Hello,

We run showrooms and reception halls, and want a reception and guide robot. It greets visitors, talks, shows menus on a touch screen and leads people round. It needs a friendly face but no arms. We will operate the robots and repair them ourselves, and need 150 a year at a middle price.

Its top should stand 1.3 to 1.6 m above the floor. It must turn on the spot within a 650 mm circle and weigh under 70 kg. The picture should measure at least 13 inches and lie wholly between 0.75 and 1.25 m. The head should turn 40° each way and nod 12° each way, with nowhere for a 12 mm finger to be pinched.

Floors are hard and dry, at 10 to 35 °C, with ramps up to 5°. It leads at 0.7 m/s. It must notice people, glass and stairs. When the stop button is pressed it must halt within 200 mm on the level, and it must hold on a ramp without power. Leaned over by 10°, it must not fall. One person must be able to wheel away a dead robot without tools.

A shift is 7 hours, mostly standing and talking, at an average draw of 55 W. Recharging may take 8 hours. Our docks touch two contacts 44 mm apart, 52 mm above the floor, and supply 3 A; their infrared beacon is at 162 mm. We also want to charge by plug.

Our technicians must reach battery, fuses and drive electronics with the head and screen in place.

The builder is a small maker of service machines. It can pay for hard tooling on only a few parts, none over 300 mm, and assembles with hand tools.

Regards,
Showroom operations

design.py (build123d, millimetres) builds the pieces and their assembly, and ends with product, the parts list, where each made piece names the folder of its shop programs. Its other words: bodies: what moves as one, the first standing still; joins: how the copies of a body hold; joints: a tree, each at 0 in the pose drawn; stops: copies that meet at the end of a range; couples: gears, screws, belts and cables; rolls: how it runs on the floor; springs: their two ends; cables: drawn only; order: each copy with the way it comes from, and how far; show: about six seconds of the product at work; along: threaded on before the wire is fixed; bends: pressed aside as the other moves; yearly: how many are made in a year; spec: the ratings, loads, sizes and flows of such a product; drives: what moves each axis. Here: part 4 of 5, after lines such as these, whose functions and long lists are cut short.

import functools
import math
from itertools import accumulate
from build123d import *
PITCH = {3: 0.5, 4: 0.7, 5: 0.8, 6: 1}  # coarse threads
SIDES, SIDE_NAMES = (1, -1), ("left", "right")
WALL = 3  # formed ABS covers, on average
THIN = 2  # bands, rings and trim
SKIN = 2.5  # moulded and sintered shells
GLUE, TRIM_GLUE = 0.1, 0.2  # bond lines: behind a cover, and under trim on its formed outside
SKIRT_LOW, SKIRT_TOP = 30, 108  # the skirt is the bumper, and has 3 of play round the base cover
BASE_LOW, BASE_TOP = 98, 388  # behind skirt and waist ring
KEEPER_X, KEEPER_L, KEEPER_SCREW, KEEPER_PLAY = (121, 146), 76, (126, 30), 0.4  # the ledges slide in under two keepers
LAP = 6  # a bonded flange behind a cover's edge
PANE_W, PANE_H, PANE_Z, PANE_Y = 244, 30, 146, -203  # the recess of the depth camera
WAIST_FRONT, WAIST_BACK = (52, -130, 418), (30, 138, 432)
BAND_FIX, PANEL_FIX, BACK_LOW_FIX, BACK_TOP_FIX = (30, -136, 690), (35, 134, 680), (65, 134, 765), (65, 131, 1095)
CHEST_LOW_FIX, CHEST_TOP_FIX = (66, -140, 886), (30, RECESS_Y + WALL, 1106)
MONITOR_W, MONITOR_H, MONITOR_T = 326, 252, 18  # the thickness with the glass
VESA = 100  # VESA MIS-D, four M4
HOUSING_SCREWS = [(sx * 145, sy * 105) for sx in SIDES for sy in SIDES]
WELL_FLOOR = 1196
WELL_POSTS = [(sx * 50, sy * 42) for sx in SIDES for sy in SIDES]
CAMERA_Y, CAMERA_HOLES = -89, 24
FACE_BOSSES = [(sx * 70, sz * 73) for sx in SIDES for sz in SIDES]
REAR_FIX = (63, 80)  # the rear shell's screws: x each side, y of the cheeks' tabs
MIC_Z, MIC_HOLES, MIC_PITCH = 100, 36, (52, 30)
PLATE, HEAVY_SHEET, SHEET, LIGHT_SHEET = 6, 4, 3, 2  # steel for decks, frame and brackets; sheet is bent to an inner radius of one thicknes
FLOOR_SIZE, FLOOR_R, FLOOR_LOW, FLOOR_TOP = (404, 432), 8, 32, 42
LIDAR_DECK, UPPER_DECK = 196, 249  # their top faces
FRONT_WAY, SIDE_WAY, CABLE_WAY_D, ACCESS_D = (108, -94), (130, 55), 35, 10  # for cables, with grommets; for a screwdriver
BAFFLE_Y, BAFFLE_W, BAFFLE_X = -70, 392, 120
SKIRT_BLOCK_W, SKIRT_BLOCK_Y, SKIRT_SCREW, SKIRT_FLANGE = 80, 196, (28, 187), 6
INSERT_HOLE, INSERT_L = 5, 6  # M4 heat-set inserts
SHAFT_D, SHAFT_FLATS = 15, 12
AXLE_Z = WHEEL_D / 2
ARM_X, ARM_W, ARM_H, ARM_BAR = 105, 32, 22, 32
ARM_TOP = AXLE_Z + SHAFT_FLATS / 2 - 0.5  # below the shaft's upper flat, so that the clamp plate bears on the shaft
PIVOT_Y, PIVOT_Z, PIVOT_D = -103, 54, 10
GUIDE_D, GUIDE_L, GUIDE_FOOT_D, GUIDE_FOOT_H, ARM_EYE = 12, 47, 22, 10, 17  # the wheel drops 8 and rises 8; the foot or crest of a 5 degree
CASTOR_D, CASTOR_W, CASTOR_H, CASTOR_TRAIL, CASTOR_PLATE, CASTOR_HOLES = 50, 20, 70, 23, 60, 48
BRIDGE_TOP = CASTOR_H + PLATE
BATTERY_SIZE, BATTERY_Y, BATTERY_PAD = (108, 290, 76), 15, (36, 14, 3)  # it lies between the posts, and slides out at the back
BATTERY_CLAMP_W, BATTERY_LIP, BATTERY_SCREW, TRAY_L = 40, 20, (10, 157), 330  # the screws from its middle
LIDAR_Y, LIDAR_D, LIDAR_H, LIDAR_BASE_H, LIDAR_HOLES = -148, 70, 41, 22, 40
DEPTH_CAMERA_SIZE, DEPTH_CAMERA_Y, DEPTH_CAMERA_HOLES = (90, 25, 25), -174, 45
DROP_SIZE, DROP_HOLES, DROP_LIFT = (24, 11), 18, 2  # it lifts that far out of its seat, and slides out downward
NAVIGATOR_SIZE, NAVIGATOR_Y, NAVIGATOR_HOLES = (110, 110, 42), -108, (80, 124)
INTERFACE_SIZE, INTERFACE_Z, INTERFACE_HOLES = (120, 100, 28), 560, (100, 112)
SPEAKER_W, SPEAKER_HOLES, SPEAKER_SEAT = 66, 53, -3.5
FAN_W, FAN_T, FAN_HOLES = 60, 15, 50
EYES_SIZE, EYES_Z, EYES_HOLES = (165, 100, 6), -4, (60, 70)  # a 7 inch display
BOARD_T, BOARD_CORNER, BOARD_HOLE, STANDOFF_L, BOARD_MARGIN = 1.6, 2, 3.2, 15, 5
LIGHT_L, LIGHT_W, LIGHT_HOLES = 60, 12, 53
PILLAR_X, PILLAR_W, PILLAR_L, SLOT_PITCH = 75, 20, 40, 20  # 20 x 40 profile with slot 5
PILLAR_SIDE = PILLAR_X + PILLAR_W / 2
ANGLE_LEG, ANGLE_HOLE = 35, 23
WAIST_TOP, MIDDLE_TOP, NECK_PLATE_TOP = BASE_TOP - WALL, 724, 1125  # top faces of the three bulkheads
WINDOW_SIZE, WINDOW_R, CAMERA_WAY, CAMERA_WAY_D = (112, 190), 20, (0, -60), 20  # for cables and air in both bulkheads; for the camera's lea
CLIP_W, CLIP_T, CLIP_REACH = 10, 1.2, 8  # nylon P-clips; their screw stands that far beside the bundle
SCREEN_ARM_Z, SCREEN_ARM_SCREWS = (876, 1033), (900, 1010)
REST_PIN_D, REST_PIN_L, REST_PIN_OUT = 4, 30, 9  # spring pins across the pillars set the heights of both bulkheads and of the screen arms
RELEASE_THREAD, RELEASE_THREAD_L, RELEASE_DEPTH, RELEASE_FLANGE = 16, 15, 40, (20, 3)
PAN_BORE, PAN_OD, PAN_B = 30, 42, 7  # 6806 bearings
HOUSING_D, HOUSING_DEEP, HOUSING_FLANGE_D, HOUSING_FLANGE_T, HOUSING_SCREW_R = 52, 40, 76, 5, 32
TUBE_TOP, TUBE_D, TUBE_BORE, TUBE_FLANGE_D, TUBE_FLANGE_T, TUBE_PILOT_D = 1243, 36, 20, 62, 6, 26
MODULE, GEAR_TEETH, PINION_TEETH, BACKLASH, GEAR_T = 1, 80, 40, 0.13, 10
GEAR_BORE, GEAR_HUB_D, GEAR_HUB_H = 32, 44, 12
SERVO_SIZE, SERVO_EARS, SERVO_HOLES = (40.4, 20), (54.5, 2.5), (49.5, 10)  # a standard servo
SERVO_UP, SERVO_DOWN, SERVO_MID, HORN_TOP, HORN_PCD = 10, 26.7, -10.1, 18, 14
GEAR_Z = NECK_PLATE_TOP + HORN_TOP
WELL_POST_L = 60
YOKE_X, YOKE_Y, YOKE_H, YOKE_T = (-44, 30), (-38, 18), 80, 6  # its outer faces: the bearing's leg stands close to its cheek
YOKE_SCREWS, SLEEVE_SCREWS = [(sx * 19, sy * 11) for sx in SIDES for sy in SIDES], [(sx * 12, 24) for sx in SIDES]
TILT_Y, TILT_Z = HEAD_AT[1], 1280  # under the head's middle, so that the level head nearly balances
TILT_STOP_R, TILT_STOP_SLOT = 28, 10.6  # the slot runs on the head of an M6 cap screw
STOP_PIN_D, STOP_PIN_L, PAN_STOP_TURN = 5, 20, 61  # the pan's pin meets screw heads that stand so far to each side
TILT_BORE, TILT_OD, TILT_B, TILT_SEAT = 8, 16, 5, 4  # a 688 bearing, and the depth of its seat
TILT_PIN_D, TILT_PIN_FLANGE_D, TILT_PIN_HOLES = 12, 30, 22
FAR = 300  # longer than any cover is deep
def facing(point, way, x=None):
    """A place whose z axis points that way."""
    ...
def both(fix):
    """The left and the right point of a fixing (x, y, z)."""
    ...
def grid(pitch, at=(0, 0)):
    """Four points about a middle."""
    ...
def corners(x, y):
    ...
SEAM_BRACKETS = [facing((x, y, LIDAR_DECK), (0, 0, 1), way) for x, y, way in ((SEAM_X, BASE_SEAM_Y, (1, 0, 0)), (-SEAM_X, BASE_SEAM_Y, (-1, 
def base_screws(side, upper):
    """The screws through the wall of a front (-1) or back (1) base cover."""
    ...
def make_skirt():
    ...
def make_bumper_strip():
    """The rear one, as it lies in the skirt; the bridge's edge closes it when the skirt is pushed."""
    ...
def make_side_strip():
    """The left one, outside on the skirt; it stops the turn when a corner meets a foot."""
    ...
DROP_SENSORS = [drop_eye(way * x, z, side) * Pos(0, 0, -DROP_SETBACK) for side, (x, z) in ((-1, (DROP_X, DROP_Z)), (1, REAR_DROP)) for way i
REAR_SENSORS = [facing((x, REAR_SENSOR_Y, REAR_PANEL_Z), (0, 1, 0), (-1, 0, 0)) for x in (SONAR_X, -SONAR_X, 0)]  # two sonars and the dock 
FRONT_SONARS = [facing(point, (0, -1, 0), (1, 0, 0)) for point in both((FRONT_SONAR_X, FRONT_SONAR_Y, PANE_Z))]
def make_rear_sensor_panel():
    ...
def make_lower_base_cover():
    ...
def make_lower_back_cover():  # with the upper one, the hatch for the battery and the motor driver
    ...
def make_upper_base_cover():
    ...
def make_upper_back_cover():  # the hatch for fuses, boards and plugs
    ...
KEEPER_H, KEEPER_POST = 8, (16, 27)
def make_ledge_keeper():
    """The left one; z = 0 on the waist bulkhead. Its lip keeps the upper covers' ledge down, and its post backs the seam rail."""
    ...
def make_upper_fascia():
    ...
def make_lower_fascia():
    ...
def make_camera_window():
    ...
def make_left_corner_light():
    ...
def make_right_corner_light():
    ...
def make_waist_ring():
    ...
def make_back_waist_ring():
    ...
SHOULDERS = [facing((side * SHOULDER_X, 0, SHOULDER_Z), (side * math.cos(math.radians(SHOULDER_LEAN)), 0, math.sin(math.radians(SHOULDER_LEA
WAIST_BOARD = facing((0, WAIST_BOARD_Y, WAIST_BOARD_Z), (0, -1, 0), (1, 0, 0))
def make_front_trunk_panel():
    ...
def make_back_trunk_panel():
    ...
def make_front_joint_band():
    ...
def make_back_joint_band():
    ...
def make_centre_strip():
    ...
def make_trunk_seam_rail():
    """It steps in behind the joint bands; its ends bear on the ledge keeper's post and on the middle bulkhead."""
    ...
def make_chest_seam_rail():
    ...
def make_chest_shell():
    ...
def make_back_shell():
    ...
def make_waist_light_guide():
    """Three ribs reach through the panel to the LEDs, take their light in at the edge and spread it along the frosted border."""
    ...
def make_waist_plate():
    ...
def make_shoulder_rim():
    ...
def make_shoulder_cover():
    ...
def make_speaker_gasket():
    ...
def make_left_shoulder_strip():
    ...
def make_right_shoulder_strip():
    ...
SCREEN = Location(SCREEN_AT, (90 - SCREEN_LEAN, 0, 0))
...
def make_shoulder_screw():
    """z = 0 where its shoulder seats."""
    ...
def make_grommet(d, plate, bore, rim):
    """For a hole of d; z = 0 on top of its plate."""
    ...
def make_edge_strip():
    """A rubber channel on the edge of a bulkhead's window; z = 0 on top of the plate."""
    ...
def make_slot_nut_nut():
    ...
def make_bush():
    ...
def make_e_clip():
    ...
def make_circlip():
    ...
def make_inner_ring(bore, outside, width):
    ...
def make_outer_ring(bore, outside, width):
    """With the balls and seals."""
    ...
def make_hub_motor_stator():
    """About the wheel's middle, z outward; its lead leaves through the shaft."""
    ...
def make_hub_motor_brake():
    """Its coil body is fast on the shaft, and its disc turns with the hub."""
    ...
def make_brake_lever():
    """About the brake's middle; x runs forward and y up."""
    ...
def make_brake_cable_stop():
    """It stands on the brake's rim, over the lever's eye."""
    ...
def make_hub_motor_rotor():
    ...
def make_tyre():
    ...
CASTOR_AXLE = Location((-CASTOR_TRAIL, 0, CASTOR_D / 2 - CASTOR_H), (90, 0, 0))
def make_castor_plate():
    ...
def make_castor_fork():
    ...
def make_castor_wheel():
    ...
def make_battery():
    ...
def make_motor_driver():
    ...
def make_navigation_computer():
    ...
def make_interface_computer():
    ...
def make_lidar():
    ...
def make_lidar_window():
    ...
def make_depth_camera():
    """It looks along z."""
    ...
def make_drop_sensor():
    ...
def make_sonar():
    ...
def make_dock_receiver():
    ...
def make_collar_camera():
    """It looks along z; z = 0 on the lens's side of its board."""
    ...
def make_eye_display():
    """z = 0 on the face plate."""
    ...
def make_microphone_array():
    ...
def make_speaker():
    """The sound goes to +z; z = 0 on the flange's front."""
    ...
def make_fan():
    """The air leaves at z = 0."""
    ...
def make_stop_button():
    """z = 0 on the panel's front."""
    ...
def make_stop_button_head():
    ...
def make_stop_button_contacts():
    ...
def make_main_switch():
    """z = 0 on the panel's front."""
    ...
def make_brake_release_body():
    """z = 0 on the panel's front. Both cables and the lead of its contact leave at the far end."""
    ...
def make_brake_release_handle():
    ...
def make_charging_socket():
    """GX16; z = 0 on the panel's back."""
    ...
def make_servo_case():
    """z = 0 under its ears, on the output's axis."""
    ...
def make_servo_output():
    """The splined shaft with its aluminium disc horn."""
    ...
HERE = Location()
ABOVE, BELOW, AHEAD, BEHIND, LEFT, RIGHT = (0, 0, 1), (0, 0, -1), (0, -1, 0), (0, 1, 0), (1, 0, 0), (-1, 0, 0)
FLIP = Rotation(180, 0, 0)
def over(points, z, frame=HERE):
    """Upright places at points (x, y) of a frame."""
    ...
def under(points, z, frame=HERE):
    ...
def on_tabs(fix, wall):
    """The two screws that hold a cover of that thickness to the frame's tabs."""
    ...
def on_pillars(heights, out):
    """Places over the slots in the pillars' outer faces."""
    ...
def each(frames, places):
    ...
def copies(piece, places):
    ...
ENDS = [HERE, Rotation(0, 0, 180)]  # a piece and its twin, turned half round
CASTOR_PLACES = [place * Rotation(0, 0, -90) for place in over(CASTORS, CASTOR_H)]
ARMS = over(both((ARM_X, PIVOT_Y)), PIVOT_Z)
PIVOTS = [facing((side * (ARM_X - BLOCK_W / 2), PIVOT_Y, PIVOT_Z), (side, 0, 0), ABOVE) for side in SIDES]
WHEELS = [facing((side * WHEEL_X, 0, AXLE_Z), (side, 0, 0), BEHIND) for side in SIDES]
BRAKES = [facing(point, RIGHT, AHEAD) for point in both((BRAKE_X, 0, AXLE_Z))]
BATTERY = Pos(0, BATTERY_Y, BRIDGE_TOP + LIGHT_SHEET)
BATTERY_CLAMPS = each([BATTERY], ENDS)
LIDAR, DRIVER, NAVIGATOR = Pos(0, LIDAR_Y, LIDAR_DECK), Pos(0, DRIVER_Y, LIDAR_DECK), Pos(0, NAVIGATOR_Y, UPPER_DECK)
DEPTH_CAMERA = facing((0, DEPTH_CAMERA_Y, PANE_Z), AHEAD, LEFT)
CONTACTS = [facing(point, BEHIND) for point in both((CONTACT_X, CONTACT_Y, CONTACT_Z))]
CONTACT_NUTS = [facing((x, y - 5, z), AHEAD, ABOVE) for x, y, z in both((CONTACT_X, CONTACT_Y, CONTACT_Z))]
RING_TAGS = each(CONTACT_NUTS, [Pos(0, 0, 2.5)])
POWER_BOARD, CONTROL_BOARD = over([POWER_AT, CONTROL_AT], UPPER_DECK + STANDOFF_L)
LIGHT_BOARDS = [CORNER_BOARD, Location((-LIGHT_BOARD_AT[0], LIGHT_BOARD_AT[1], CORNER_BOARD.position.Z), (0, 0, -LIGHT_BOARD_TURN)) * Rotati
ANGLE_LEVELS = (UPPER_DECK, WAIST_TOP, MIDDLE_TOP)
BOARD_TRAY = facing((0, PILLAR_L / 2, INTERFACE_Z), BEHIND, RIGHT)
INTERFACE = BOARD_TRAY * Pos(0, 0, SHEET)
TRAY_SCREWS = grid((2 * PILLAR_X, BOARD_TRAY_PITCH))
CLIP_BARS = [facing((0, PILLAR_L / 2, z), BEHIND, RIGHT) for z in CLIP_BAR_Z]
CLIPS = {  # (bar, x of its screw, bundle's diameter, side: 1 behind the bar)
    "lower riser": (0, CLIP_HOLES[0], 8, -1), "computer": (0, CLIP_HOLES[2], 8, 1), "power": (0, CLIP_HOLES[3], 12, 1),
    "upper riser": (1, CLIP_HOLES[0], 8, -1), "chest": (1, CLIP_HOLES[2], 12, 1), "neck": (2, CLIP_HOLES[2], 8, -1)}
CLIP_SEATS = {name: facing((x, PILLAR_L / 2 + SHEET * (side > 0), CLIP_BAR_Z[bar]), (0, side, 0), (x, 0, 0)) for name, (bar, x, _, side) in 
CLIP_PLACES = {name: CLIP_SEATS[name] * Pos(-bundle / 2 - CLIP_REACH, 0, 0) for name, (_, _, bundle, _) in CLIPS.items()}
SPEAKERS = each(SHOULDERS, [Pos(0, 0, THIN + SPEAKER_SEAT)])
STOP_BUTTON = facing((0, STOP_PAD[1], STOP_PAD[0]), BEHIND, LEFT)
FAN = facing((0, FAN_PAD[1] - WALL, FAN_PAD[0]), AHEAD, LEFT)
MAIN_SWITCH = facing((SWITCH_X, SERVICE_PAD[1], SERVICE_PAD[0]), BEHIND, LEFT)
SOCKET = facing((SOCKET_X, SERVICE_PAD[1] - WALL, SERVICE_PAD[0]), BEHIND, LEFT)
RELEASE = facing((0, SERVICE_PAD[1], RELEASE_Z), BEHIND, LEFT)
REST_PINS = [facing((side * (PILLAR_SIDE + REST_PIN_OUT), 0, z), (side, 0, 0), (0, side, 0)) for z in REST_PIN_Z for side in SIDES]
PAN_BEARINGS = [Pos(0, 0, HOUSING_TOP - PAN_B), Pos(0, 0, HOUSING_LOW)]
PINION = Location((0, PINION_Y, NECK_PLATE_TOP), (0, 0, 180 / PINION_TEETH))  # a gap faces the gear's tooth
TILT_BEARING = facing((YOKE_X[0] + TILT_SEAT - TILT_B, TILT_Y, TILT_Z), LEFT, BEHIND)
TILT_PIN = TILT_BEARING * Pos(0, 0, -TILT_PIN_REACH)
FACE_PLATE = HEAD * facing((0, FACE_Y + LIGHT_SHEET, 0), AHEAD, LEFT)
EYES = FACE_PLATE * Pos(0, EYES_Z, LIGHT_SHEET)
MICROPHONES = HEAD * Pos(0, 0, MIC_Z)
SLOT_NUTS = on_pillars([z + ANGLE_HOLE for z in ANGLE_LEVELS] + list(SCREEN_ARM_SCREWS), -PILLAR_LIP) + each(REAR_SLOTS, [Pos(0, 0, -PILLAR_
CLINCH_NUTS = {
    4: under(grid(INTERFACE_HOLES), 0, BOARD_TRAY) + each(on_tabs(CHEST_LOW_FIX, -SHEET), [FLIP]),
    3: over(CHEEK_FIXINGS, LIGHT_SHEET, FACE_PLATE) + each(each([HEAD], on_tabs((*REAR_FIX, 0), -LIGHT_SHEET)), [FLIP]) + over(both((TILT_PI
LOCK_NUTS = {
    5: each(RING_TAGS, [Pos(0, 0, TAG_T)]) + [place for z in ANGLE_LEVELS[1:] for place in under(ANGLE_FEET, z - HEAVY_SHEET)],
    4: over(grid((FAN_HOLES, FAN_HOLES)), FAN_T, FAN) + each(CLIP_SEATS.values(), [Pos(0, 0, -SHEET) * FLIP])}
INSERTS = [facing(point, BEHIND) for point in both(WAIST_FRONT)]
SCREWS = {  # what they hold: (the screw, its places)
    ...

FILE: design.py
    "driver": ("ISO7380 M4x8", over(DRIVER_SCREWS, LIDAR_DECK + 2)),
    "pillar feet": ("ISO4762 M5x16", under(PILLAR_ENDS, UPPER_DECK - PLATE)),
    **{f"angle feet {k}": ("ISO4762 M5x16" if k else "ISO7380 M5x8", over(ANGLE_FEET, z + SHEET)) for k, z in enumerate(ANGLE_LEVELS)},
    **{f"angle legs {k}": ("ISO7380 M5x8", on_pillars([z + ANGLE_HOLE], SHEET)) for k, z in enumerate(ANGLE_LEVELS)},
    "upper deck": ("ISO4762 M6x70", over(INNER_POSTS, UPPER_DECK)),
    "navigation computer": ("ISO7380 M4x8", over(grid(NAVIGATOR_HOLES), 2, NAVIGATOR)),
    "boards": ("ISO7380 M3x6", over(STANDOFFS, UPPER_DECK + STANDOFF_L + BOARD_T)),
    **{f"light board {k}": ("TAPPING 2.2x6.5", under(both((LIGHT_HOLES / 2, 0)), 0, place)) for k, place in enumerate(LIGHT_BOARDS)},
    **{f"{level} {end} cover": ("ISO7380 M4x8", each(base_screws(side, level == "upper"), [Pos(0, 0, 0.15)])) for level in ("lower", "upper") for end, side in (("front", -1), ("back", 1))},
    "ledge keepers": ("ISO4762 M4x12", over(corners(*KEEPER_SCREW), WAIST_TOP + KEEPER_H)),
    "interface computer": ("ISO7380 M4x8", over(grid(INTERFACE_HOLES), 2, INTERFACE)),
    "board tray": ("ISO7380 M5x8", over(TRAY_SCREWS, SHEET, BOARD_TRAY)),
    **{f"clip bar {k}": ("ISO7380 M5x8", over(both((PILLAR_X, 0)), SHEET, bar)) for k, bar in enumerate(CLIP_BARS)},
    **{f"{name} clip": ("ISO4762 M4x12", [seat * Pos(0, 0, 2 * CLIP_T)]) for name, seat in CLIP_SEATS.items()},
    "screen arms": ("ISO7380 M5x8", on_pillars(SCREEN_ARM_SCREWS, SHEET)),
    "bearing housing": ("ISO4762 M4x10", over(HOUSING_SCREW_AT, HOUSING_TOP)),
    "pan servo": ("ISO7380 M4x8", over(SERVO_EAR_HOLES, SERVO_EARS[1], PAN_SERVO)),
    "gear": ("ISO10642 M4x12", [facing((GEAR_HUB_D / 2, 0, GEAR_SCREW_Z), LEFT)]),
    "pinion": ("ISO4762 M3x14", over(HORN_HOLES, HORN_TOP + GEAR_T, PINION)),
    "neck plate": ("ISO4762 M5x12", over(PILLAR_ENDS, NECK_PLATE_TOP)),
    "front panel": ("ISO7380 M4x8", on_tabs(BAND_FIX, THIN)),
    "waist plate": ("ISO4762 M4x10", each(INSERTS, [Pos(0, 0, HEAVY_SHEET)])),
    "chest": ("ISO7380 M4x8", on_tabs(CHEST_LOW_FIX, WALL) + on_tabs(CHEST_TOP_FIX, WALL)),
    "screen housing": ("ISO7380 M4x8", under(HOUSING_SCREWS, -MONITOR_T - WALL, SCREEN)),
    "monitor": ("ISO4762 M4x10", under(grid((VESA, VESA)), -MONITOR_T - SHEET, SCREEN)),
    **{f"speaker {k}": ("TAPPING 2.9x9.5", under(grid((SPEAKER_HOLES, SPEAKER_HOLES)), -0.8, place)) for k, place in enumerate(SPEAKERS)},
    "back panel": ("ISO7380 M4x8", on_tabs(WAIST_BACK, WALL) + on_tabs(PANEL_FIX, WALL)),
    "fan": ("ISO7380 M4x25", under(grid((FAN_HOLES, FAN_HOLES)), -WALL, FAN)),
    "back shell": ("ISO7380 M4x8", on_tabs(BACK_LOW_FIX, WALL) + on_tabs(BACK_TOP_FIX, WALL)),
    "collar camera": ("TAPPING 2.2x6.5", under(both((CAMERA_HOLES / 2, 0)), -BOARD_T, COLLAR_CAMERA)),
    "well": ("ISO7380 M4x16", over(WELL_POSTS, WELL_FLOOR)),
    "sleeve": ("ISO7380 M4x8", over(SLEEVE_SCREWS, TUBE_TOP + WALL)),
    "yoke": ("ISO4762 M4x12", over(YOKE_SCREWS, TUBE_TOP + YOKE_T)),
    "tilt servo": ("ISO7380 M4x8", over(SERVO_EAR_HOLES, SERVO_EARS[1], TILT_SERVO)),
    "eye display": ("ISO7380 M3x6", under(grid(EYES_HOLES), -LIGHT_SHEET, EYES)),
    "cheeks": ("ISO7380 M3x6", under(CHEEK_FIXINGS, -LIGHT_SHEET, FACE_PLATE)),
    "face shell": ("TAPPING 2.9x9.5", under(FACE_BOSSES, 0, FACE_PLATE)),
    "horn": ("ISO7380 M3x6", over(HORN_HOLES, HORN_TOP + LIGHT_SHEET, TILT_SERVO)),
    "tilt pin": ("ISO4762 M3x8", under(both((TILT_PIN_HOLES / 2, 0)), -3, TILT_PIN)),
    "tilt stop": ("ISO4762 M6x10", [facing((YOKE_X[0], TILT_Y, TILT_Z + TILT_STOP_R), RIGHT)]),
    "microphones": ("TAPPING 2.2x6.5", under(both((MIC_HOLES / 2, 0)), 0, MICROPHONES)),
    "rear head shell": ("ISO4762 M3x8", each([HEAD], on_tabs((*REAR_FIX, 0), SKIN))),
}
HEAD_NAMES = {"ISO4762": "Patch lock cap screw", "ISO7380": "Patch lock screw", "ISO10642": "Patch lock countersunk screw", "TAPPING": "Tapping screw"}  # a nylon patch on the thread locks them


def screw_name(size):
    standard, thread = size.split()
    return f"{HEAD_NAMES[standard]} {thread}"


def all_screws(size):
    return copies(make_screw(size), [place for kind, places in SCREWS.values() if kind == size for place in places])


if __name__ == "__main__":
    assembly = Compound(children=[
        Pos(0, 0, FLOOR_LOW) * make_floor_plate(),  # Floor plate-1
        *copies(make_bridge_spacer(), over(POSTS, FLOOR_TOP)),  # Bridge spacer
        *copies(make_castor_bridge(), each(ENDS[::-1], [Pos(0, 0, CASTOR_H)])),  # Castor bridge
        *copies(make_castor_plate(), CASTOR_PLACES),  # Castor plate
        *copies(make_castor_fork(), CASTOR_PLACES),  # Castor fork
        *copies(make_castor_wheel(), each(CASTOR_PLACES, [CASTOR_AXLE])),  # Castor wheel
        *copies(make_post(), over(POSTS, BRIDGE_TOP)),  # Post
        *copies(make_pivot_block(), over(both((ARM_X, PIVOT_Y)), FLOOR_TOP)),  # Pivot block
        *copies(make_swing_arm(), ARMS),  # Swing arm
        *copies(make_bush(), each(ARMS, [facing((side * ARM_W / 2, 0, 0), (side, 0, 0)) for side in SIDES])),  # Bush
        *copies(make_pivot_pin(), PIVOTS),  # Pivot pin
        *copies(make_e_clip(), each(PIVOTS, [Pos(0, 0, PIN_GROOVE)])),  # E-clip
        *copies(make_hub_motor_stator(), WHEELS),  # Hub motor stator
        *copies(make_hub_motor_brake(), WHEELS),  # Hub motor brake
        *copies(make_brake_lever(), BRAKES),  # Brake lever
        *copies(make_brake_cable_stop(), BRAKES),  # Brake cable stop
        *copies(make_hub_motor_rotor(), WHEELS),  # Hub motor rotor
        *copies(make_tyre(), WHEELS),  # Tyre
        *copies(make_clamp_plate(), over(both((ARM_X, 0)), AXLE_Z + SHAFT_FLATS / 2)),  # Clamp plate
        *copies(make_spring_guide(), over(SPRINGS, FLOOR_TOP)),  # Spring guide
        *copies(make_suspension_spring(), over(SPRINGS, ARM_TOP)),  # Suspension spring
        *copies(make_spring_cap(), over(SPRINGS, FLOOR_TOP + GUIDE_L)),  # Spring cap
        Pos(0, BATTERY_Y, BRIDGE_TOP) * make_battery_tray(),  # Battery tray-1
        BATTERY * make_battery(),  # Battery-1
        *copies(make_battery_pad(), each(BATTERY_CLAMPS, [Pos(0, (BATTERY_SIZE[1] + BATTERY_PAD[1]) / 2 - BATTERY_LIP + 1, BATTERY_SIZE[2])])),  # Battery pad
        *copies(make_battery_clamp(), BATTERY_CLAMPS),  # Battery clamp
        *copies(make_corner_bracket(), CORNER_BRACKETS),  # Corner bracket
        Pos(0, DEPTH_CAMERA_Y, BRIDGE_TOP) * make_camera_bracket(),  # Camera bracket-1
        DEPTH_CAMERA * make_depth_camera(),  # Depth camera-1
        Pos(0, 0, LIDAR_DECK - PLATE) * make_lidar_deck(),  # Lidar deck-1
        *copies(make_grommet(CABLE_WAY_D, PLATE, 28, 42), over(LOWER_WAYS, LIDAR_DECK) + over(UPPER_WAYS, UPPER_DECK)),  # Grommet
        LIDAR * make_lidar(),  # Lidar-1
        LIDAR * make_lidar_window(),  # Lidar window-1
        Pos(0, BAFFLE_Y, LIDAR_DECK) * make_slot_baffle(),  # Slot baffle-1
        *copies(make_seam_bracket(), SEAM_BRACKETS),  # Seam bracket
        DRIVER * make_motor_driver(),  # Motor driver-1
        *copies(make_deck_spacer(), over(INNER_POSTS, LIDAR_DECK)),  # Deck spacer
        Pos(0, 0, UPPER_DECK - PLATE) * make_upper_deck(),  # Upper deck-1
        NAVIGATOR * make_navigation_computer(),  # Navigation computer-1
        *copies(make_standoff(3, 5.5, STANDOFF_L, 6), over(STANDOFFS, UPPER_DECK)),  # Board standoff
        POWER_BOARD * make_power_board(),  # Power board-1
        CONTROL_BOARD * make_controller_board(),  # Controller board-1
        *copies(make_light_board(), LIGHT_BOARDS[:2]),  # Light board
        WAIST_BOARD * make_waist_light_board(),  # Waist light board-1
        HERE * make_skirt(),  # Skirt-1
        HERE * make_skirt_block(),  # Skirt block-1
        ENDS[1] * make_skirt_slider(),  # Skirt slider-1
        *copies(make_shoulder_screw(), under(corners(*SKIRT_SCREW), FLOOR_LOW)),  # Shoulder screw
        *copies(make_bumper_strip(), ENDS),  # Bumper strip
        *copies(make_side_strip(), ENDS),  # Side strip
        *copies(make_dock_contact(), CONTACTS),  # Dock contact
        *copies(make_nut(5, 8, 2.5), CONTACT_NUTS),  # Thin nut M5
        *copies(make_ring_tag(), RING_TAGS),  # Ring tag
        *copies(ring(4, INSERT_HOLE, INSERT_L, -INSERT_L), INSERTS),  # Insert M4
        HERE * make_lower_base_cover(),  # Lower base cover-1
        HERE * make_lower_fascia(),  # Lower fascia-1
        facing((0, PANE_Y + 2 * GLUE, PANE_Z), BEHIND, LEFT) * make_camera_window(),  # Camera window-1
        HERE * make_left_corner_light(),  # Left corner light-1
        HERE * make_right_corner_light(),  # Right corner light-1
        HERE * make_upper_base_cover(),  # Upper base cover-1
        HERE * make_upper_fascia(),  # Upper fascia-1
        HERE * make_waist_ring(),  # Waist ring-1
        *copies(make_ledge_keeper(), each(ENDS, [Pos(0, 0, WAIST_TOP)])),  # Ledge keeper
        HERE * make_lower_back_cover(),  # Lower back cover-1
        HERE * make_rear_sensor_panel(),  # Rear sensor panel-1
        *copies(make_drop_sensor(), DROP_SENSORS),  # Drop sensor
        *copies(make_sonar(), REAR_SENSORS[:2] + FRONT_SONARS),  # Sonar
        REAR_SENSORS[2] * make_dock_receiver(),  # Dock receiver-1
        HERE * make_upper_back_cover(),  # Upper back cover-1
        HERE * make_back_waist_ring(),  # Back waist ring-1
        *copies(make_pillar(), over(both((PILLAR_X, 0)), UPPER_DECK)),  # Pillar
        *copies(make_pillar_angle(), [end * Pos(PILLAR_SIDE, 0, z) for z in ANGLE_LEVELS for end in ENDS]),  # Pillar angle
        *copies(make_slot_nut_nut(), SLOT_NUTS),  # Slot nut
        *copies(make_spring_pin(REST_PIN_D, REST_PIN_L), REST_PINS),  # Rest pin
        Pos(0, 0, WAIST_TOP) * make_waist_bulkhead(),  # Waist bulkhead-1
        BOARD_TRAY * make_board_tray(),  # Board tray-1
        INTERFACE * make_interface_computer(),  # Interface computer-1
        Pos(0, 0, MIDDLE_TOP) * make_middle_bulkhead(),  # Middle bulkhead-1
        *copies(make_edge_strip(), [Pos(0, 0, z) for z in ANGLE_LEVELS[1:]]),  # Edge strip
        *copies(make_clip_bar(), CLIP_BARS),  # Clip bar
        *copies(make_cable_clip(8), [place for name, place in CLIP_PLACES.items() if CLIPS[name][2] == 8]),  # Cable clip 8
        *copies(make_cable_clip(12), [place for name, place in CLIP_PLACES.items() if CLIPS[name][2] == 12]),  # Cable clip 12
        HERE * make_left_screen_arm(),  # Left screen arm-1
        HERE * make_right_screen_arm(),  # Right screen arm-1
        Pos(0, 0, NECK_PLATE_TOP) * make_neck_plate(),  # Neck plate-1
        Pos(*CAMERA_WAY, NECK_PLATE_TOP) * make_grommet(CAMERA_WAY_D, HEAVY_SHEET, 16, 24),  # Camera grommet-1
        HERE * make_front_trunk_panel(),  # Front trunk panel-1
        HERE * make_front_joint_band(),  # Front joint band-1
        HERE * make_centre_strip(),  # Centre strip-1
        *copies(make_trunk_seam_rail(), ENDS),  # Trunk seam rail
        HERE * make_waist_light_guide(),  # Waist light guide-1
        HERE * make_waist_plate(),  # Waist plate-1
        HERE * make_chest_shell(),  # Chest shell-1
        *copies(make_chest_seam_rail(), ENDS),  # Chest seam rail
        SCREEN * make_screen_housing(),  # Screen housing-1
        SCREEN * make_touch_monitor(),  # Touch monitor-1
        SCREEN * make_touch_monitor_panel(),  # Touch monitor panel-1
        *copies(make_shoulder_rim(), SHOULDERS),  # Shoulder rim
        *copies(make_shoulder_cover(), each(SHOULDERS, [Pos(0, 0, THIN)])),  # Shoulder cover
        *copies(make_speaker(), SPEAKERS),  # Speaker
        *copies(make_speaker_gasket(), SPEAKERS),  # Speaker gasket
        HERE * make_back_trunk_panel(),  # Back trunk panel-1
        HERE * make_back_joint_band(),  # Back joint band-1
        MAIN_SWITCH * make_main_switch(),  # Main switch-1
        MAIN_SWITCH * Pos(0, 0, -WALL) * FLIP * make_nut(22, 25, 3),  # Main switch nut-1
        SOCKET * make_charging_socket(),  # Charging socket-1
        SOCKET * Pos(0, 0, WALL) * make_nut(16, 18, 2),  # Charging socket nut-1
        RELEASE * make_brake_release_body(),  # Brake release body-1
        RELEASE * make_brake_release_handle(),  # Brake release handle-1
        RELEASE * Pos(0, 0, -WALL) * FLIP * make_nut(RELEASE_THREAD, 19, 3),  # Brake release nut-1
        HERE * make_back_shell(),  # Back shell-1
        STOP_BUTTON * make_stop_button(),  # Emergency stop button-1
        STOP_BUTTON * make_stop_button_head(),  # Emergency stop head-1
        STOP_BUTTON * ring(22, 29, 6, -WALL - 6),  # Emergency stop nut-1
        STOP_BUTTON * make_stop_button_contacts(),  # Emergency stop contacts-1
        FAN * make_fan(),  # Fan-1
        HERE * make_left_shoulder_strip(),  # Left shoulder strip-1
        HERE * make_right_shoulder_strip(),  # Right shoulder strip-1
        COLLAR * make_collar(),  # Collar-1
        COLLAR_CAMERA * make_collar_camera(),  # Collar camera-1
        Pos(0, 0, WELL_FLOOR) * make_neck_well(),  # Neck well-1
        *copies(make_standoff(4, 7, WELL_POST_L, 6), over(WELL_POSTS, NECK_PLATE_TOP)),  # Well standoff
        Pos(0, 0, NECK_PLATE_TOP) * make_bearing_housing(),  # Bearing housing-1
        *copies(make_outer_ring(PAN_BORE, PAN_OD, PAN_B), PAN_BEARINGS),  # Pan bearing outer ring
        *copies(make_inner_ring(PAN_BORE, PAN_OD, PAN_B), PAN_BEARINGS),  # Pan bearing inner ring
        Pos(0, 0, TUBE_TOP) * make_neck_tube(),  # Neck tube-1
        Pos(0, 0, HOUSING_LOW - 0.1) * FLIP * make_circlip(),  # Circlip-1
        Pos(0, 0, GEAR_Z) * make_pan_gear(),  # Pan gear-1
        Location((0, -HOUSING_SCREW_R, HOUSING_TOP + 2 + STOP_PIN_L), (0, 0, 90)) * make_spring_pin(STOP_PIN_D, STOP_PIN_L),  # Pan stop pin-1
        *copies(make_servo_case(), [PAN_SERVO, TILT_SERVO]),  # Servo case
        *copies(make_servo_output(), [PINION, TILT_SERVO]),  # Servo output
        PINION * Pos(0, 0, HORN_TOP) * make_pan_pinion(),  # Pan pinion-1
        Pos(0, 0, TUBE_TOP) * make_neck_sleeve(),  # Neck sleeve-1
        Pos(0, 0, TUBE_TOP) * make_yoke(),  # Yoke-1
        TILT_BEARING * make_outer_ring(TILT_BORE, TILT_OD, TILT_B),  # Tilt bearing outer ring-1
        TILT_BEARING * make_inner_ring(TILT_BORE, TILT_OD, TILT_B),  # Tilt bearing inner ring-1
        TILT_PIN * make_tilt_pin(),  # Tilt pin-1
        HEAD * make_servo_cheek(),  # Servo cheek-1
        HEAD * make_bearing_cheek(),  # Bearing cheek-1
        FACE_PLATE * make_face_plate(),  # Face plate-1
        EYES * make_eye_display(),  # Eye display-1
        HEAD * make_face_shell(),  # Face shell-1
        HEAD * make_visor(),  # Visor-1
        HEAD * make_crown(),  # Crown-1
        MICROPHONES * make_microphone_array(),  # Microphone array-1
        *copies(make_ear_pod(), EARS),  # Ear pod
        *copies(make_ear_cap(), EARS),  # Ear cap
        HEAD * make_rear_head_shell(),  # Rear head shell-1
        *copies(make_clinch_nut(3, 6.3, 1.5), CLINCH_NUTS[3]),  # Clinch nut M3
        *copies(make_clinch_nut(4, 7.9, 2), CLINCH_NUTS[4]),  # Clinch nut M4
        *copies(make_lock_nut(4, 7, 3.2, 5), LOCK_NUTS[4]),  # Lock nut M4
        *copies(make_lock_nut(5, 8, 4.7, 6.2), LOCK_NUTS[5]),  # Lock nut M5
        *all_screws("ISO4762 M3x8"),  # Patch lock cap screw M3x8
        *all_screws("ISO4762 M3x10"),  # Patch lock cap screw M3x10
        *all_screws("ISO4762 M3x14"),  # Patch lock cap screw M3x14
        *all_screws("ISO4762 M4x10"),  # Patch lock cap screw M4x10
        *all_screws("ISO4762 M4x12"),  # Patch lock cap screw M4x12
        *all_screws("ISO4762 M5x12"),  # Patch lock cap screw M5x12
        *all_screws("ISO4762 M5x16"),  # Patch lock cap screw M5x16
        *all_screws("ISO4762 M5x20"),  # Patch lock cap screw M5x20
        *all_screws("ISO4762 M5x30"),  # Patch lock cap screw M5x30
        *all_screws("ISO4762 M6x10"),  # Patch lock cap screw M6x10
        *all_screws("ISO4762 M6x16"),  # Patch lock cap screw M6x16
        *all_screws("ISO4762 M6x55"),  # Patch lock cap screw M6x55
        *all_screws("ISO4762 M6x70"),  # Patch lock cap screw M6x70
        *all_screws("ISO7380 M3x6"),  # Patch lock screw M3x6
        *all_screws("ISO7380 M4x8"),  # Patch lock screw M4x8
        *all_screws("ISO7380 M4x16"),  # Patch lock screw M4x16
        *all_screws("ISO7380 M4x25"),  # Patch lock screw M4x25
        *all_screws("ISO7380 M5x8"),  # Patch lock screw M5x8
        *all_screws("ISO7380 M6x8"),  # Patch lock screw M6x8

        *all_screws("ISO10642 M4x12"),  # Patch lock countersunk screw M4x12
        *all_screws("TAPPING 2.2x6.5"),  # Tapping screw 2.2x6.5
        *all_screws("TAPPING 2.9x9.5"),  # Tapping screw 2.9x9.5
    ])


# ---------------------------------------------------------------- pieces

WHITE, BLACK, SILVER, CYAN, ZINC = "white paint", "black paint", "#b4b2b0 paint", "#50e8e8 plastic", "zinc steel"
STEEL, BAR, ALUMINIUM, FOLDING_ALUMINIUM = "mild steel S235", "free-cutting steel 11SMnPb30", "aluminium 6061-T6", "aluminium 5052-H32"
MADE = {  # (material, finish): pieces
    ("ABS", WHITE): ["Skirt", "Lower base cover", "Upper base cover", "Lower back cover", "Upper back cover", "Front trunk panel", "Back trunk panel", "Chest shell", "Back shell", "Screen housing",
                     "Face shell", "Rear head shell"],
    ("ABS", "black plastic"): ["Front joint band", "Back joint band"],
    ("ABS", SILVER): ["Waist ring", "Back waist ring", "Shoulder rim"],
    ("PC", "#08080a plastic"): ["Visor"],
    ("acrylic", "#08080a plastic"): ["Camera window"],
    ("PA12", WHITE): ["Shoulder cover", "Crown", "Ear pod"],
    ("PA12", BLACK): ["Upper fascia", "Lower fascia", "Centre strip", "Left shoulder strip", "Right shoulder strip", "Neck well", "Rear sensor panel"],
    ("PA12", SILVER): ["Waist plate", "Collar", "Neck sleeve", "Ear cap"],
    ("PA12", "white plastic"): ["Skirt block", "Skirt slider", "Ledge keeper", "Trunk seam rail", "Chest seam rail"],
    ("resin", CYAN): ["Left corner light", "Right corner light", "Waist light guide"],
    (STEEL, BLACK): ["Floor plate", "Lidar deck", "Upper deck", "Slot baffle"],
    (STEEL, ZINC): ["Castor bridge", "Corner bracket", "Camera bracket", "Battery tray", "Battery clamp", "Clamp plate", "Pillar angle", "Waist bulkhead", "Middle bulkhead", "Neck plate",
                    "Left screen arm", "Right screen arm", "Seam bracket"],
    (BAR, ZINC): ["Bridge spacer", "Deck spacer", "Post", "Spring guide", "Spring cap"],
    ("stainless steel 303", "stainless steel"): ["Pivot pin", "Tilt pin"],
    ("spring steel", "steel"): ["Suspension spring"],
    (ALUMINIUM, "aluminium"): ["Swing arm", "Pivot block", "Bearing housing", "Neck tube", "Pan gear", "Yoke"],
    ("aluminium 6063-T6", "aluminium"): ["Pillar"],
    (FOLDING_ALUMINIUM, "aluminium"): ["Board tray", "Clip bar", "Servo cheek", "Bearing cheek", "Face plate"],
    ("acetal (POM)", "white plastic"): ["Pan pinion"],
    ("brass C360", "nickel"): ["Dock contact"],
    ("foam", "black foam"): ["Battery pad", "Speaker gasket"],
    ("FR4", "green plastic"): ["Power board", "Controller board", "Light board", "Waist light board"],
}


def thread(d, start, end, points=((0, 0),), male=False, pitch=None):
    """Threads along z in a bought unit."""
    return [{"male": male, "d": d, "pitch": pitch or PITCH[d], "from": [x, y, start], "to": [x, y, end]} for x, y in points]


def unit(name, parts):
    """A bought unit; parts: {piece: (material, finish, grams, threads if any)}."""
    return {piece: {"bought": name, **dict(zip(("material", "finish", "grams", "threads"), facts))} for piece, facts in parts.items()}


BOUGHT = {
    **unit("brushless hub motor 5.5 inch, 24 V 150 W, 4.5 N m, with two ball bearings, Hall sensors, 1024-line encoder and spring-applied brake 4 N m, 24 V 8 W, with hand release for a cable, 25 N",
           {"Hub motor stator": ("steel", "steel", 1500), "Hub motor brake": ("steel", ZINC, 700), "Brake lever": ("steel", ZINC, 70), "Brake cable stop": ("steel", ZINC, 35),
            "Hub motor rotor": ("aluminium", "aluminium", 950), "Tyre": ("rubber", "black rubber", 330)}),
    **unit("swivel castor with a 50 x 20 rubber wheel under a 60 x 60 plate, 40 kg", {"Castor plate": (ZINC, ZINC, 86), "Castor fork": (ZINC, ZINC, 93), "Castor wheel": ("rubber", "grey", 33)}),
    **unit("flanged composite bush 10 x 12 x 12, flange 18", {"Bush": ("mild steel strip with sintered bronze and PTFE lining", "tin-plated steel", 4.2)}),
    **unit("LiFePO4 battery pack 22.4 V 18 Ah, 30 A, with protection board, balancer, thermistor and charge gauge on CAN", {"Battery": ("steel", "dark blue paint", 4300)}),
    **unit("two-channel servo driver for hub motors, 24 V, 15 A rated and 30 A peak a channel, CAN", {"Motor driver": ("aluminium", "black paint", 430)}),
    **unit("fanless navigation computer, 12 V 15 W", {"Navigation computer": ("aluminium", "aluminium", 600)}),
    **unit("Android interface computer with Wi-Fi, 4G and audio amplifier, 12 V 8 W", {"Interface computer": ("aluminium", "aluminium", 380)}),
    **unit("2D lidar scanner, 25 m, 5 V 2 W, USB", {"Lidar": ("PC", "black plastic", 150, thread(3, 0, 6, grid((LIDAR_HOLES, LIDAR_HOLES)))), "Lidar window": ("PC", "#08080a plastic", 20)}),
    **unit("stereo depth camera, 5 V 2 W, USB", {"Depth camera": ("aluminium", "dark grey paint", 72, thread(3, 0, 5, both((DEPTH_CAMERA_HOLES / 2, 0))))}),
    **unit("time-of-flight distance sensor, 3 to 100 cm, 100 Hz, 5 V 15 mA, analogue 0.4 to 2.8 V", {"Drop sensor": ("FR4", "black plastic", 2)}),
    **unit("ultrasonic distance sensor with a closed 16 mm head, 3 to 300 cm, 5 V 10 mA", {"Sonar": ("aluminium", "black paint", 8)}),
    **unit("infrared receiver for a dock's beacon, three sectors, 5 V 5 mA", {"Dock receiver": ("PC", "#08080a plastic", 4)}),
    **unit("ribbon switch 14 x 4.8, 520 long, self-adhesive, closes at 10 N, with tails at both ends and an 8k2 resistor, 30 V 1 A", {"Bumper strip": ("rubber", "black rubber", 45)}),
    **unit("ribbon switch 14 x 4.8, 365 long, self-adhesive, closes at 10 N, with its lead out at the back, 65 from one end, and an 8k2 resistor, 30 V 1 A", {"Side strip": ("rubber", "black rubber", 32)}),
    **unit("15 inch 4:3 open-frame touch monitor, 12 V 12 W, VESA 100",
           {"Touch monitor": ("glass", "#08080a plastic", 2100, thread(4, -MONITOR_T, 8 - MONITOR_T, MONITOR_HOLES)), "Touch monitor panel": ("glass", "#0a2aa8 plastic", 500)}),
    **unit("7 inch display with USB hub, 5 V 2.5 W", {"Eye display": ("glass", "black plastic", 180, thread(3, 0, 5, grid(EYES_HOLES)))}),
    **unit("four-microphone array, 5 V 0.3 W, USB", {"Microphone array": ("FR4", "black plastic", 10)}),
    **unit("board camera with M12 lens, 5 V 1 W, USB", {"Collar camera": ("FR4", "black plastic", 9)}),
    **unit("loudspeaker 66 mm, 4 ohm, 5 W", {"Speaker": (ZINC, ZINC, 138)}),
    **unit("fan 60 x 15, 12 V 1.6 W, 28 m3/h", {"Fan": ("pbt, glass-filled", "black plastic", 41)}),
    **unit("emergency stop button for a 22 mm hole, latching, 2 NC, 24 V 3 A",
           {"Emergency stop button": ("pa6", "black plastic", 14, thread(22, -13, -0.5, male=True, pitch=1.5)), "Emergency stop head": ("pa6", "red plastic", 14),
            "Emergency stop nut": ("pa6", "grey plastic", 4, thread(22, -WALL - 6, -WALL, pitch=1.5)), "Emergency stop contacts": ("pa6", "grey plastic", 28)}),
    **unit("latching push switch 22 mm, 24 V DC 20 A",
           {"Main switch": ("stainless steel", "stainless steel", 30, thread(22, -16, 0, male=True, pitch=1)), "Main switch nut": ("brass", "nickel", 3, thread(22, 0, 3, pitch=1))}),
    **unit("GX16 panel socket, 3 pins, 7 A",  # the charger's plug joins the third pin to minus
           {"Charging socket": ("zinc alloy", "nickel", 12, thread(16, 0, 11.5, male=True, pitch=1)), "Charging socket nut": ("brass", "nickel", 1.4, thread(16, 0, 2, pitch=1))}),
    **unit("T-handle release control for a 16 mm hole, 20 mm pull, turn to lock, with two lined Bowden cables of 0.9 m and an opening contact, 24 V 3 A",
           {"Brake release body": ("brass", "nickel", 45, thread(RELEASE_THREAD, 0, -RELEASE_THREAD_L, male=True, pitch=1)), "Brake release handle": ("steel", "yellow plastic", 20),
            "Brake release nut": ("brass", "nickel", 2.8, thread(RELEASE_THREAD, 0, 3, pitch=1))}),
    **unit("brushless servo in a standard case, 270 deg, 3.2 N m, 12 V, 2.5 A stalled, with steel gears, two ball bearings, magnetic encoder, overload cut-out and disc horn",
           {"Servo case": ("aluminium", "black paint", 78), "Servo output": ("aluminium", "aluminium", 4, thread(3, HORN_TOP, HORN_TOP - 3, HORN_HOLES))}),
    **unit("thin section bearing 30 x 42 x 7, radial, 2.9 kN",
           {"Pan bearing outer ring": ("bearing steel", "ground steel", 14.8), "Pan bearing inner ring": ("bearing steel", "ground steel", 10.2)}),
    **unit("shaft circlip DIN 471 30 x 1.5, groove 28.6 x 1.6", {"Circlip": ("spring steel", "blackened spring steel", 3.2)}),
    **unit("T-slot nut for profile, slot 5, M5, drop-in with ball, steel", {"Slot nut": ("mild steel", ZINC, 2.2, thread(5, 0.8, -3.7))}),
    **unit("brass standoff M3, 15 long, with a 6 mm stud",
           {"Board standoff": ("brass", "brass", 3.3, thread(3, -0.75, -6, male=True) + thread(3, STANDOFF_L, STANDOFF_L - 6))}),
    **unit("brass standoff M4, 60 long, with a 6 mm stud",
           {"Well standoff": ("brass", "brass", 21, thread(4, -1, -6, male=True) + thread(4, WELL_POST_L, WELL_POST_L - 6))}),
    **{piece: {"bought": name} for piece, name in {
        "Tilt bearing outer ring": "BEARING 688", "Tilt bearing inner ring": "BEARING 688", "E-clip": "DIN6799 8", "Insert M4": "INSERT M4x6", "Thin nut M5": "ISO4035 M5",
        "Lock nut M4": "ISO10511 M4", "Lock nut M5": "ISO7040 M5", "Clinch nut M3": "CLINCH M3", "Clinch nut M4": "CLINCH M4"}.items()},
    **unit("slotted spring pin ISO 8752 5 x 20, heavy duty, 17.54 kN", {"Pan stop pin": ("spring steel", "oiled spring steel", 1.9)}),
    **unit("slotted spring pin ISO 8752 4 x 30, heavy duty, 11.24 kN", {"Rest pin": ("spring steel", "oiled spring steel", 1.8)}),
    **unit("shoulder screw 5 x 6, M4, 12.9", {"Shoulder screw": ("alloy steel 12.9", "blackened steel", 3.4, thread(4, -2, -8, male=True))}),
    **unit("insulated ring tag M5 for 1.5 mm2, 19 A", {"Ring tag": ("copper, tinned", "tin", 0.6)}),
    **unit("nylon P-clip 8 mm, 10 wide, M4, black", {"Cable clip 8": ("pa6", "black plastic", 0.75)}),
    **unit("nylon P-clip 12 mm, 10 wide, M4, black", {"Cable clip 12": ("pa6", "black plastic", 0.95)}),
    **unit("rubber edge channel for a 4 mm plate, cut to 570 mm", {"Edge strip": ("rubber", "black rubber", 17)}),
    **unit("rubber grommet for a 20 mm hole in a 4 mm plate", {"Camera grommet": ("rubber", "black rubber", 2)}),
    **unit("rubber grommet for a 35 mm hole in a 6 mm plate", {"Grommet": ("rubber", "black rubber", 7)}),
    **{screw_name(size): {"bought": size, "finish": "blackened steel"} for size, _ in SCREWS.values()},
}
PIECES = {piece: {"folder": piece.lower().replace(" ", "_"), "material": material, "finish": finish} for (material, finish), pieces in MADE.items() for piece in pieces} | BOUGHT
PIECES["Circlip"]["flexible"] = True  # it is sprung over the neck tube


def named(*pieces, count=1, first=1):
    """Names of copies: count of each piece, from the first on."""
    return [f"{piece}-{k}" for piece in pieces for k in range(first, first + count)]


def screws(job):
    """Names of the screws that do a job."""
    size, places = SCREWS[job]
    earlier = sum(len(others) for kind, others in list(SCREWS.values())[: list(SCREWS).index(job)] if kind == size)
    return named(screw_name(size), count=len(places), first=earlier + 1)


# ---------------------------------------------------------------- order of assembly

DRIVER_REACH = 200  # of a straight screwdriver


def axis_of(place, way=1):
    return [round(way * part, 5) for part in Plane(place).z_dir]


def put(names, way=ABOVE, travel=0):
    return {"put": names.split(", ") if isinstance(names, str) else names, **({"from": list(way), "travel": travel} if travel else {})}


def drive(*jobs, travel=0):
    """Steps that drive the screws of some jobs, each along its own axis."""
    steps = []
    for job in jobs:
        size, places = SCREWS[job]
        ways = {}
        for name, place in zip(screws(job), places):
            ways.setdefault(tuple(axis_of(place)), []).append(name)
        steps += [put(names, way, travel or float(size.split("x")[1]) + 5) for way, names in ways.items()]
    return steps


def group(name, steps, way, travel):
    """Built on the bench, then put in as one."""
    return [{"group": name, "steps": steps}, put(f"@{name}", way, travel)]


def wheel_unit(k, side):
    out, inward = axis_of(WHEELS[k - 1]), axis_of(WHEELS[k - 1], -1)
    return group(f"{side} wheel unit", [
        put(f"Swing arm-{k}"), put(f"Bush-{2 * k - 1}", LEFT, 20), put(f"Bush-{2 * k}", RIGHT, 20), put(f"Pivot block-{k}", AHEAD, 60), put(f"Pivot pin-{k}", inward, 70),
        put(f"E-clip-{k}", BELOW, 20), put(named("Hub motor stator", "Hub motor brake", "Brake lever", "Brake cable stop", "Hub motor rotor", "Tyre", first=k), ABOVE, 40),
        put(f"Clamp plate-{k}", ABOVE, 20), *drive(f"{side} shaft clamp")], ABOVE, 120)


def castor_unit(k, end):
    castors = [n + 1 for n, (_, y) in enumerate(CASTORS) if (y < 0) == (end == "front")]
    return group(f"{end} castor unit", [
        put(f"Castor bridge-{k}"), *[put(named("Castor plate", "Castor fork", "Castor wheel", first=n), BELOW, 20) for n in castors], *drive(f"{end} castors")], ABOVE, 200)


def corner_light(k):
    name = f"{SIDE_NAMES[k].title()} corner light"
    steps = [put(f"{name}-1"), put(f"Light board-{k + 1}", axis_of(LIGHT_BOARDS[k], -1), 40), *drive(f"light board {k}")]
    return [{"group": name.lower(), "steps": steps}, {"put": [f"@{name.lower()}"], "path": [[-0.25 * SIDES[k], 0.25, LAP], [0, 0, 60]]}]


def slot_nuts(first, count):
    return put(named("Slot nut", first=first, count=count), ABOVE, PILLAR_H)


def rest_pins(k):
    return [put(f"Rest pin-{2 * k - 1}", LEFT, REST_PIN_L), put(f"Rest pin-{2 * k}", RIGHT, REST_PIN_L)]


def drop_sensors(*numbers):
    moves = lambda seat: [[round(v, 2) for v in move] for move in (-DROP_LIFT * seat.z_dir, -2 * DROP_SIZE[1] * seat.y_dir)]
    return [step for k in numbers for step in ({"put": [f"Drop sensor-{k + 1}"], "path": moves(Plane(DROP_SENSORS[k]))}, *drive(f"drop sensor {k}"))]


def seam_rails(piece):
    return [put(f"{piece}-1", RIGHT, 40), put(f"{piece}-2", LEFT, 40)]


def over_skirt(names, back):
    """In at the back: over the skirt's edge, down, and forward into its place."""
    return {"put": names, "path": [[0, back, 0]] * bool(back) + [[0, 0, SKIRT_TOP + 1 - BATTERY.position.Z], [0, BATTERY_SIZE[1] + 60, 0]]}


def bulkhead_level(k, piece):
    steps = [put(f"{piece}-1"), put(f"Edge strip-{k}", ABOVE, 20), put(named("Pillar angle", first=2 * k + 1, count=2), ABOVE, 20), *drive(f"angle feet {k}"),
             put(named("Lock nut M5", first=4 * k - 1, count=4), BELOW, 20)]
    return [*rest_pins(k), slot_nuts(4 * k + 1, 4), *group(piece.lower(), steps, ABOVE, PILLAR_H), *drive(f"angle legs {k}")]


def clip_bar(k):
    steps = [put(f"Clip bar-{k + 1}")]
    for n, (name, (bar, _, bundle, side)) in enumerate(CLIPS.items(), 1):
        if bar == k:
            number = sum(other == bundle for _, _, other, _ in list(CLIPS.values())[:n])
            steps += [put(f"Cable clip {bundle}-{number}", (0, side, 0), 20), *drive(f"{name} clip"), put(f"Lock nut M4-{4 + n}", (0, -side, 0), 20)]
    return [slot_nuts(25 + 2 * k, 2), *group(f"clip bar {k + 1}", steps, ABOVE, PILLAR_H), *drive(f"clip bar {k}")]


def out_of_skirt(side):
    """A lower cover's way: up out of the skirt, then to the front (-1) or the back (1)."""
    return [[0, 0, SKIRT_TOP - BASE_LOW + 2], [0, side * FAR, 0]]


def shoulder(k):
    inward = axis_of(SHOULDERS[k], -1)
    speaker = group(f"speaker {k + 1}", [put(f"Speaker-{k + 1}"), put(f"Speaker gasket-{k + 1}", axis_of(SHOULDERS[k]), 20)], inward, 20)
    steps = [put(f"Shoulder cover-{k + 1}"), *speaker, *drive(f"speaker {k}"), put(f"Shoulder rim-{k + 1}", inward, 50)]
    return group(f"shoulder {k + 1}", steps, axis_of(SHOULDERS[k]), 60)


def ear(k):
    return group(f"ear {k + 1}", [put(f"Ear pod-{k + 1}"), put(f"Ear cap-{k + 1}", axis_of(EARS[k]), 20)], BEHIND, 150)


ORDER = [
    put("Floor plate-1"), put(named("Spring guide", count=2), ABOVE, 20), *wheel_unit(1, "left"), *wheel_unit(2, "right"), *drive("pivot blocks"),
    put(named("Suspension spring", count=2), ABOVE, 90), put(named("Spring cap", count=2), ABOVE, 90), *drive("springs"),
    put(named("Bridge spacer", count=len(POSTS)), ABOVE, 160), *castor_unit(1, "front"), *castor_unit(2, "rear"), put(named("Post", count=len(POSTS)), ABOVE, 130), *drive("posts"),
    *group("skirt", [put("Skirt block-1"), put(named("Dock contact", count=2), BEHIND, 30), *[put(named(piece, count=2), AHEAD, 30) for piece in ("Thin nut M5", "Ring tag", "Lock nut M5")],
                     put("Skirt-1", BEHIND, 30), put("Skirt slider-1", BEHIND, 30), put("Bumper strip-1", AHEAD, 100), put("Bumper strip-2", BEHIND, 100),
                     put("Side strip-1", LEFT, 20), put("Side strip-2", RIGHT, 20)], BELOW, 120),
    put(named("Shoulder screw", count=4), BELOW, 20),
    put(named("Corner bracket", count=4), ABOVE, 130), put("Camera bracket-1", ABOVE, 130), *drive("corner brackets", "camera bracket"), put("Depth camera-1", AHEAD, 60), *drive("depth camera"),
    put("Battery tray-1", ABOVE, 130), *group("front battery clamp", [put("Battery clamp-2"), put("Battery pad-2", BELOW, 20)], ABOVE, 130), *drive("front battery clamp"),
    *group("lidar deck", [put("Lidar deck-1"), put(named("Grommet", count=len(LOWER_WAYS)), ABOVE, 20), put("Lidar-1, Lidar window-1", ABOVE, 20), *drive("lidar"),
                          put(["Motor driver-1", "Slot baffle-1", *named("Seam bracket", count=3)], ABOVE, 70), *drive("driver", "baffle", "seam brackets")], ABOVE, 30),
    *drive("lidar deck"), put(named("Deck spacer", count=4), ABOVE, 60),
    *group("column", [put("Upper deck-1"), put(named("Grommet", count=len(UPPER_WAYS), first=len(LOWER_WAYS) + 1), ABOVE, 20), put(named("Pillar", count=2), ABOVE, 20), *drive("pillar feet"),
                      slot_nuts(1, 4), put("Pillar angle-1", LEFT, 110), put("Pillar angle-2", RIGHT, 110), *drive("angle feet 0", "angle legs 0")], ABOVE, 30),
    *drive("upper deck"), put(named("Board standoff", count=len(STANDOFFS)), ABOVE, 20), put("Power board-1, Controller board-1, Navigation computer-1", ABOVE, PILLAR_H),
    *drive("boards", "navigation computer"),
    *bulkhead_level(1, "Waist bulkhead"), put(named("Ledge keeper", count=2), ABOVE, 40), *drive("ledge keepers"), *clip_bar(0), slot_nuts(21, 4),
    *group("board tray", [put("Board tray-1"), put(named("Clinch nut M4", count=4), AHEAD, 20), put("Interface computer-1", BEHIND, 20), *drive("interface computer")], BEHIND, 220),
    *drive("board tray"), *bulkhead_level(2, "Middle bulkhead"), *clip_bar(1), *clip_bar(2), *rest_pins(3), slot_nuts(13, 8),
    *[step for k, side in enumerate(SIDE_NAMES) for step in group(f"{side} screen arm", [put(f"{side.title()} screen arm-1"), put(f"Clinch nut M4-{5 + k}", BEHIND, 20)], (SIDES[k], 0, 0), 160)],
    *drive("screen arms"),
    *group("neck", [
        put("Bearing housing-1"), put("Pan bearing outer ring-1, Pan bearing inner ring-1", ABOVE, 20), put("Pan bearing outer ring-2, Pan bearing inner ring-2", BELOW, 20),
        put("Neck plate-1", BELOW, 60), *drive("bearing housing"), put("Camera grommet-1", ABOVE, 20), put("Servo case-1, Servo output-1", ABOVE, 50), *drive("pan servo"),
        *group("neck tube", [put("Pan gear-1"), put("Pan stop pin-1", ABOVE, 30), put("Neck tube-1", ABOVE, 90), *drive("gear")], ABOVE, 90), put("Circlip-1", BELOW, 20),
        put("Pan pinion-1", ABOVE, 120), *drive("pinion"), put(named("Well standoff", count=4), ABOVE, 140)], ABOVE, 80),
    *drive("neck plate"),
    *group("front panel", [
        put("Front trunk panel-1"), put("Front joint band-1", BEHIND, 180), put("Centre strip-1", BEHIND, 180), *seam_rails("Trunk seam rail"),
        *group("waist light", [put("Waist light guide-1"), *group("waist plate", [put("Waist plate-1"), put(named("Insert M4", count=2), BEHIND, 20)], AHEAD, 40)], AHEAD, 50),
        put("Waist light board-1", BEHIND, 40), *drive("light board 2")], AHEAD, 260),
    *drive("front panel"), *drive("waist plate", travel=FAR), *group("chest", [put("Chest shell-1"), *seam_rails("Chest seam rail")], AHEAD, 260), *drive("chest"),
    *group("screen", [put("Screen housing-1"), put("Touch monitor-1, Touch monitor panel-1", axis_of(SCREEN), 30), *drive("screen housing")], axis_of(SCREEN), 100), *drive("monitor"),
    *shoulder(0), *shoulder(1),
    *group("collar", [put("Collar-1"), put("Neck well-1", axis_of(COLLAR, -1), 100), put("Collar camera-1", BEHIND, 40), *drive("collar camera")], ABOVE, 100), *drive("well"),
    put("Neck sleeve-1", ABOVE, 80), *drive("sleeve"),
    *group("yoke", [put("Yoke-1"), put("Tilt bearing outer ring-1, Tilt bearing inner ring-1", RIGHT, 20)], ABOVE, 30), *drive("yoke"), put("Servo case-2, Servo output-2", LEFT, 50), *drive("tilt servo"),
    *group("head frame", [put("Face plate-1"), put(named("Clinch nut M3", count=4), AHEAD, 20), put("Eye display-1", AHEAD, 20), *drive("eye display"),
                          *group("servo cheek", [put("Servo cheek-1"), put("Clinch nut M3-5", AHEAD, 20)], BEHIND, 20),
                          *group("bearing cheek", [put("Bearing cheek-1"), put("Clinch nut M3-6", AHEAD, 20), put(named("Clinch nut M3", count=2, first=7), LEFT, 20)], BEHIND, 20),
                          *drive("cheeks", travel=DRIVER_REACH)], AHEAD, 160),
    put("Tilt pin-1", RIGHT, 40), *drive("horn", "tilt pin", "tilt stop", travel=DRIVER_REACH),  # the frame is still bare
    *group("face", [put("Face shell-1"), put("Visor-1", AHEAD, 60)], AHEAD, 160), *drive("face shell", travel=DRIVER_REACH),
    *group("crown", [put("Crown-1"), put("Microphone array-1", BELOW, 20), *drive("microphones")], BEHIND, 150), *ear(0), *ear(1),
    {"put": ["Rear head shell-1"], "path": [[0, 20, 0], [0, 110, 70]]}, *drive("rear head shell"),
    *group("back panel", [put("Back trunk panel-1"), put("Back joint band-1", AHEAD, 180), put("Main switch-1", BEHIND, 50), put("Main switch nut-1", AHEAD, 50),
                          put("Brake release body-1, Brake release handle-1", BEHIND, 50), put("Brake release nut-1", AHEAD, 50),
                          put("Charging socket-1", AHEAD, 30), put("Charging socket nut-1", BEHIND, 30)], BEHIND, 240),
    *drive("back panel"),
    *group("back shell", [put("Back shell-1"), put("Emergency stop button-1, Emergency stop head-1", BEHIND, 30), put("Emergency stop nut-1", AHEAD, 30), put("Emergency stop contacts-1", AHEAD, 30),
                          put("Fan-1", AHEAD, 30), *drive("fan"), put(named("Lock nut M4", count=4), AHEAD, 20)], BEHIND, 240),
    *drive("back shell"), put("Left shoulder strip-1", (0.8, 0, 0.6), 80), put("Right shoulder strip-1", (-0.8, 0, 0.6), 80),
    over_skirt(["Battery-1"], BATTERY_LIP + 1), {"group": "rear battery clamp", "steps": [put("Battery clamp-1"), put("Battery pad-1", BELOW, 20)]},
    over_skirt(["@rear battery clamp"], 0), {"put": screws("rear battery clamp"), "path": [[0, 0, 45], [0, 100, 0]]},  # the driver comes through the lidar deck
    {"group": "lower cover", "steps": [put("Lower base cover-1"), *group("lower fascia", [
        put("Lower fascia-1"), put("Camera window-1", BEHIND, 40), *drop_sensors(0, 1), put(named("Sonar", count=2, first=3), BEHIND, 20), *drive("front sonars")], BEHIND, 60),
        *corner_light(0), *corner_light(1)]},
    {"group": "lower back cover", "steps": [put("Lower back cover-1"), *group("rear sensors", [
        put("Rear sensor panel-1"), *drop_sensors(2, 3), put(["Dock receiver-1", *named("Sonar", count=2)], AHEAD, 20), *drive("rear sensors")], AHEAD, 60)]},
    {"put": ["@lower cover"], "path": out_of_skirt(-1)}, {"put": ["@lower back cover"], "path": out_of_skirt(1)}, *drive("lower front cover", "lower back cover"),
    *group("upper cover", [put("Upper base cover-1"), put("Upper fascia-1", BEHIND, 60), put("Waist ring-1", ABOVE, 30)], AHEAD, FAR), *drive("upper front cover"),
    *group("upper back cover", [put("Upper back cover-1"), put("Back waist ring-1", ABOVE, 30)], BEHIND, FAR), *drive("upper back cover"),
]

# ---------------------------------------------------------------- what moves, and what holds

BODIES = {
    "chassis": ["Floor plate-1"],
    **{f"{side} arm": named("Swing arm", "Clamp plate", "Hub motor stator", "Hub motor brake", "Brake cable stop", first=k) + named("Bush", count=2, first=2 * k - 1)
       + screws(f"{side} shaft clamp") for k, side in enumerate(SIDE_NAMES, 1)},
    **{f"{side} wheel": named("Hub motor rotor", "Tyre", first=k) for k, side in enumerate(SIDE_NAMES, 1)},
    **{f"castor {part} {k}": [f"Castor {part}-{k}"] for k in range(1, 5) for part in ("fork", "wheel")},
    "skirt": named("Skirt", "Skirt block", "Skirt slider") + named("Bumper strip", "Side strip", "Dock contact", "Thin nut M5", "Ring tag", "Lock nut M5", count=2),
    "release handle": named("Brake release handle"),
    **{f"{side} brake lever": named("Brake lever", first=k) for k, side in enumerate(SIDE_NAMES, 1)},
    "pinion": named("Pan pinion", "Servo output") + screws("pinion"),
    "neck": named("Neck tube", "Circlip", "Pan gear", "Pan stop pin", "Neck sleeve", "Yoke", "Tilt bearing outer ring") + named("Pan bearing inner ring", count=2) + ["Servo case-2"]
    + [name for job in ("gear", "sleeve", "yoke", "tilt servo", "tilt stop") for name in screws(job)],
    "head": named("Tilt bearing inner ring", "Tilt pin", "Servo cheek", "Bearing cheek", "Face plate", "Eye display", "Face shell", "Visor", "Crown", "Microphone array", "Rear head shell")
    + named("Ear pod", "Ear cap", count=2) + named("Clinch nut M3", count=len(CLINCH_NUTS[3])) + ["Servo output-2"]
    + [name for job in ("eye display", "cheeks", "face shell", "horn", "tilt pin", "microphones", "rear head shell") for name in screws(job)],
}
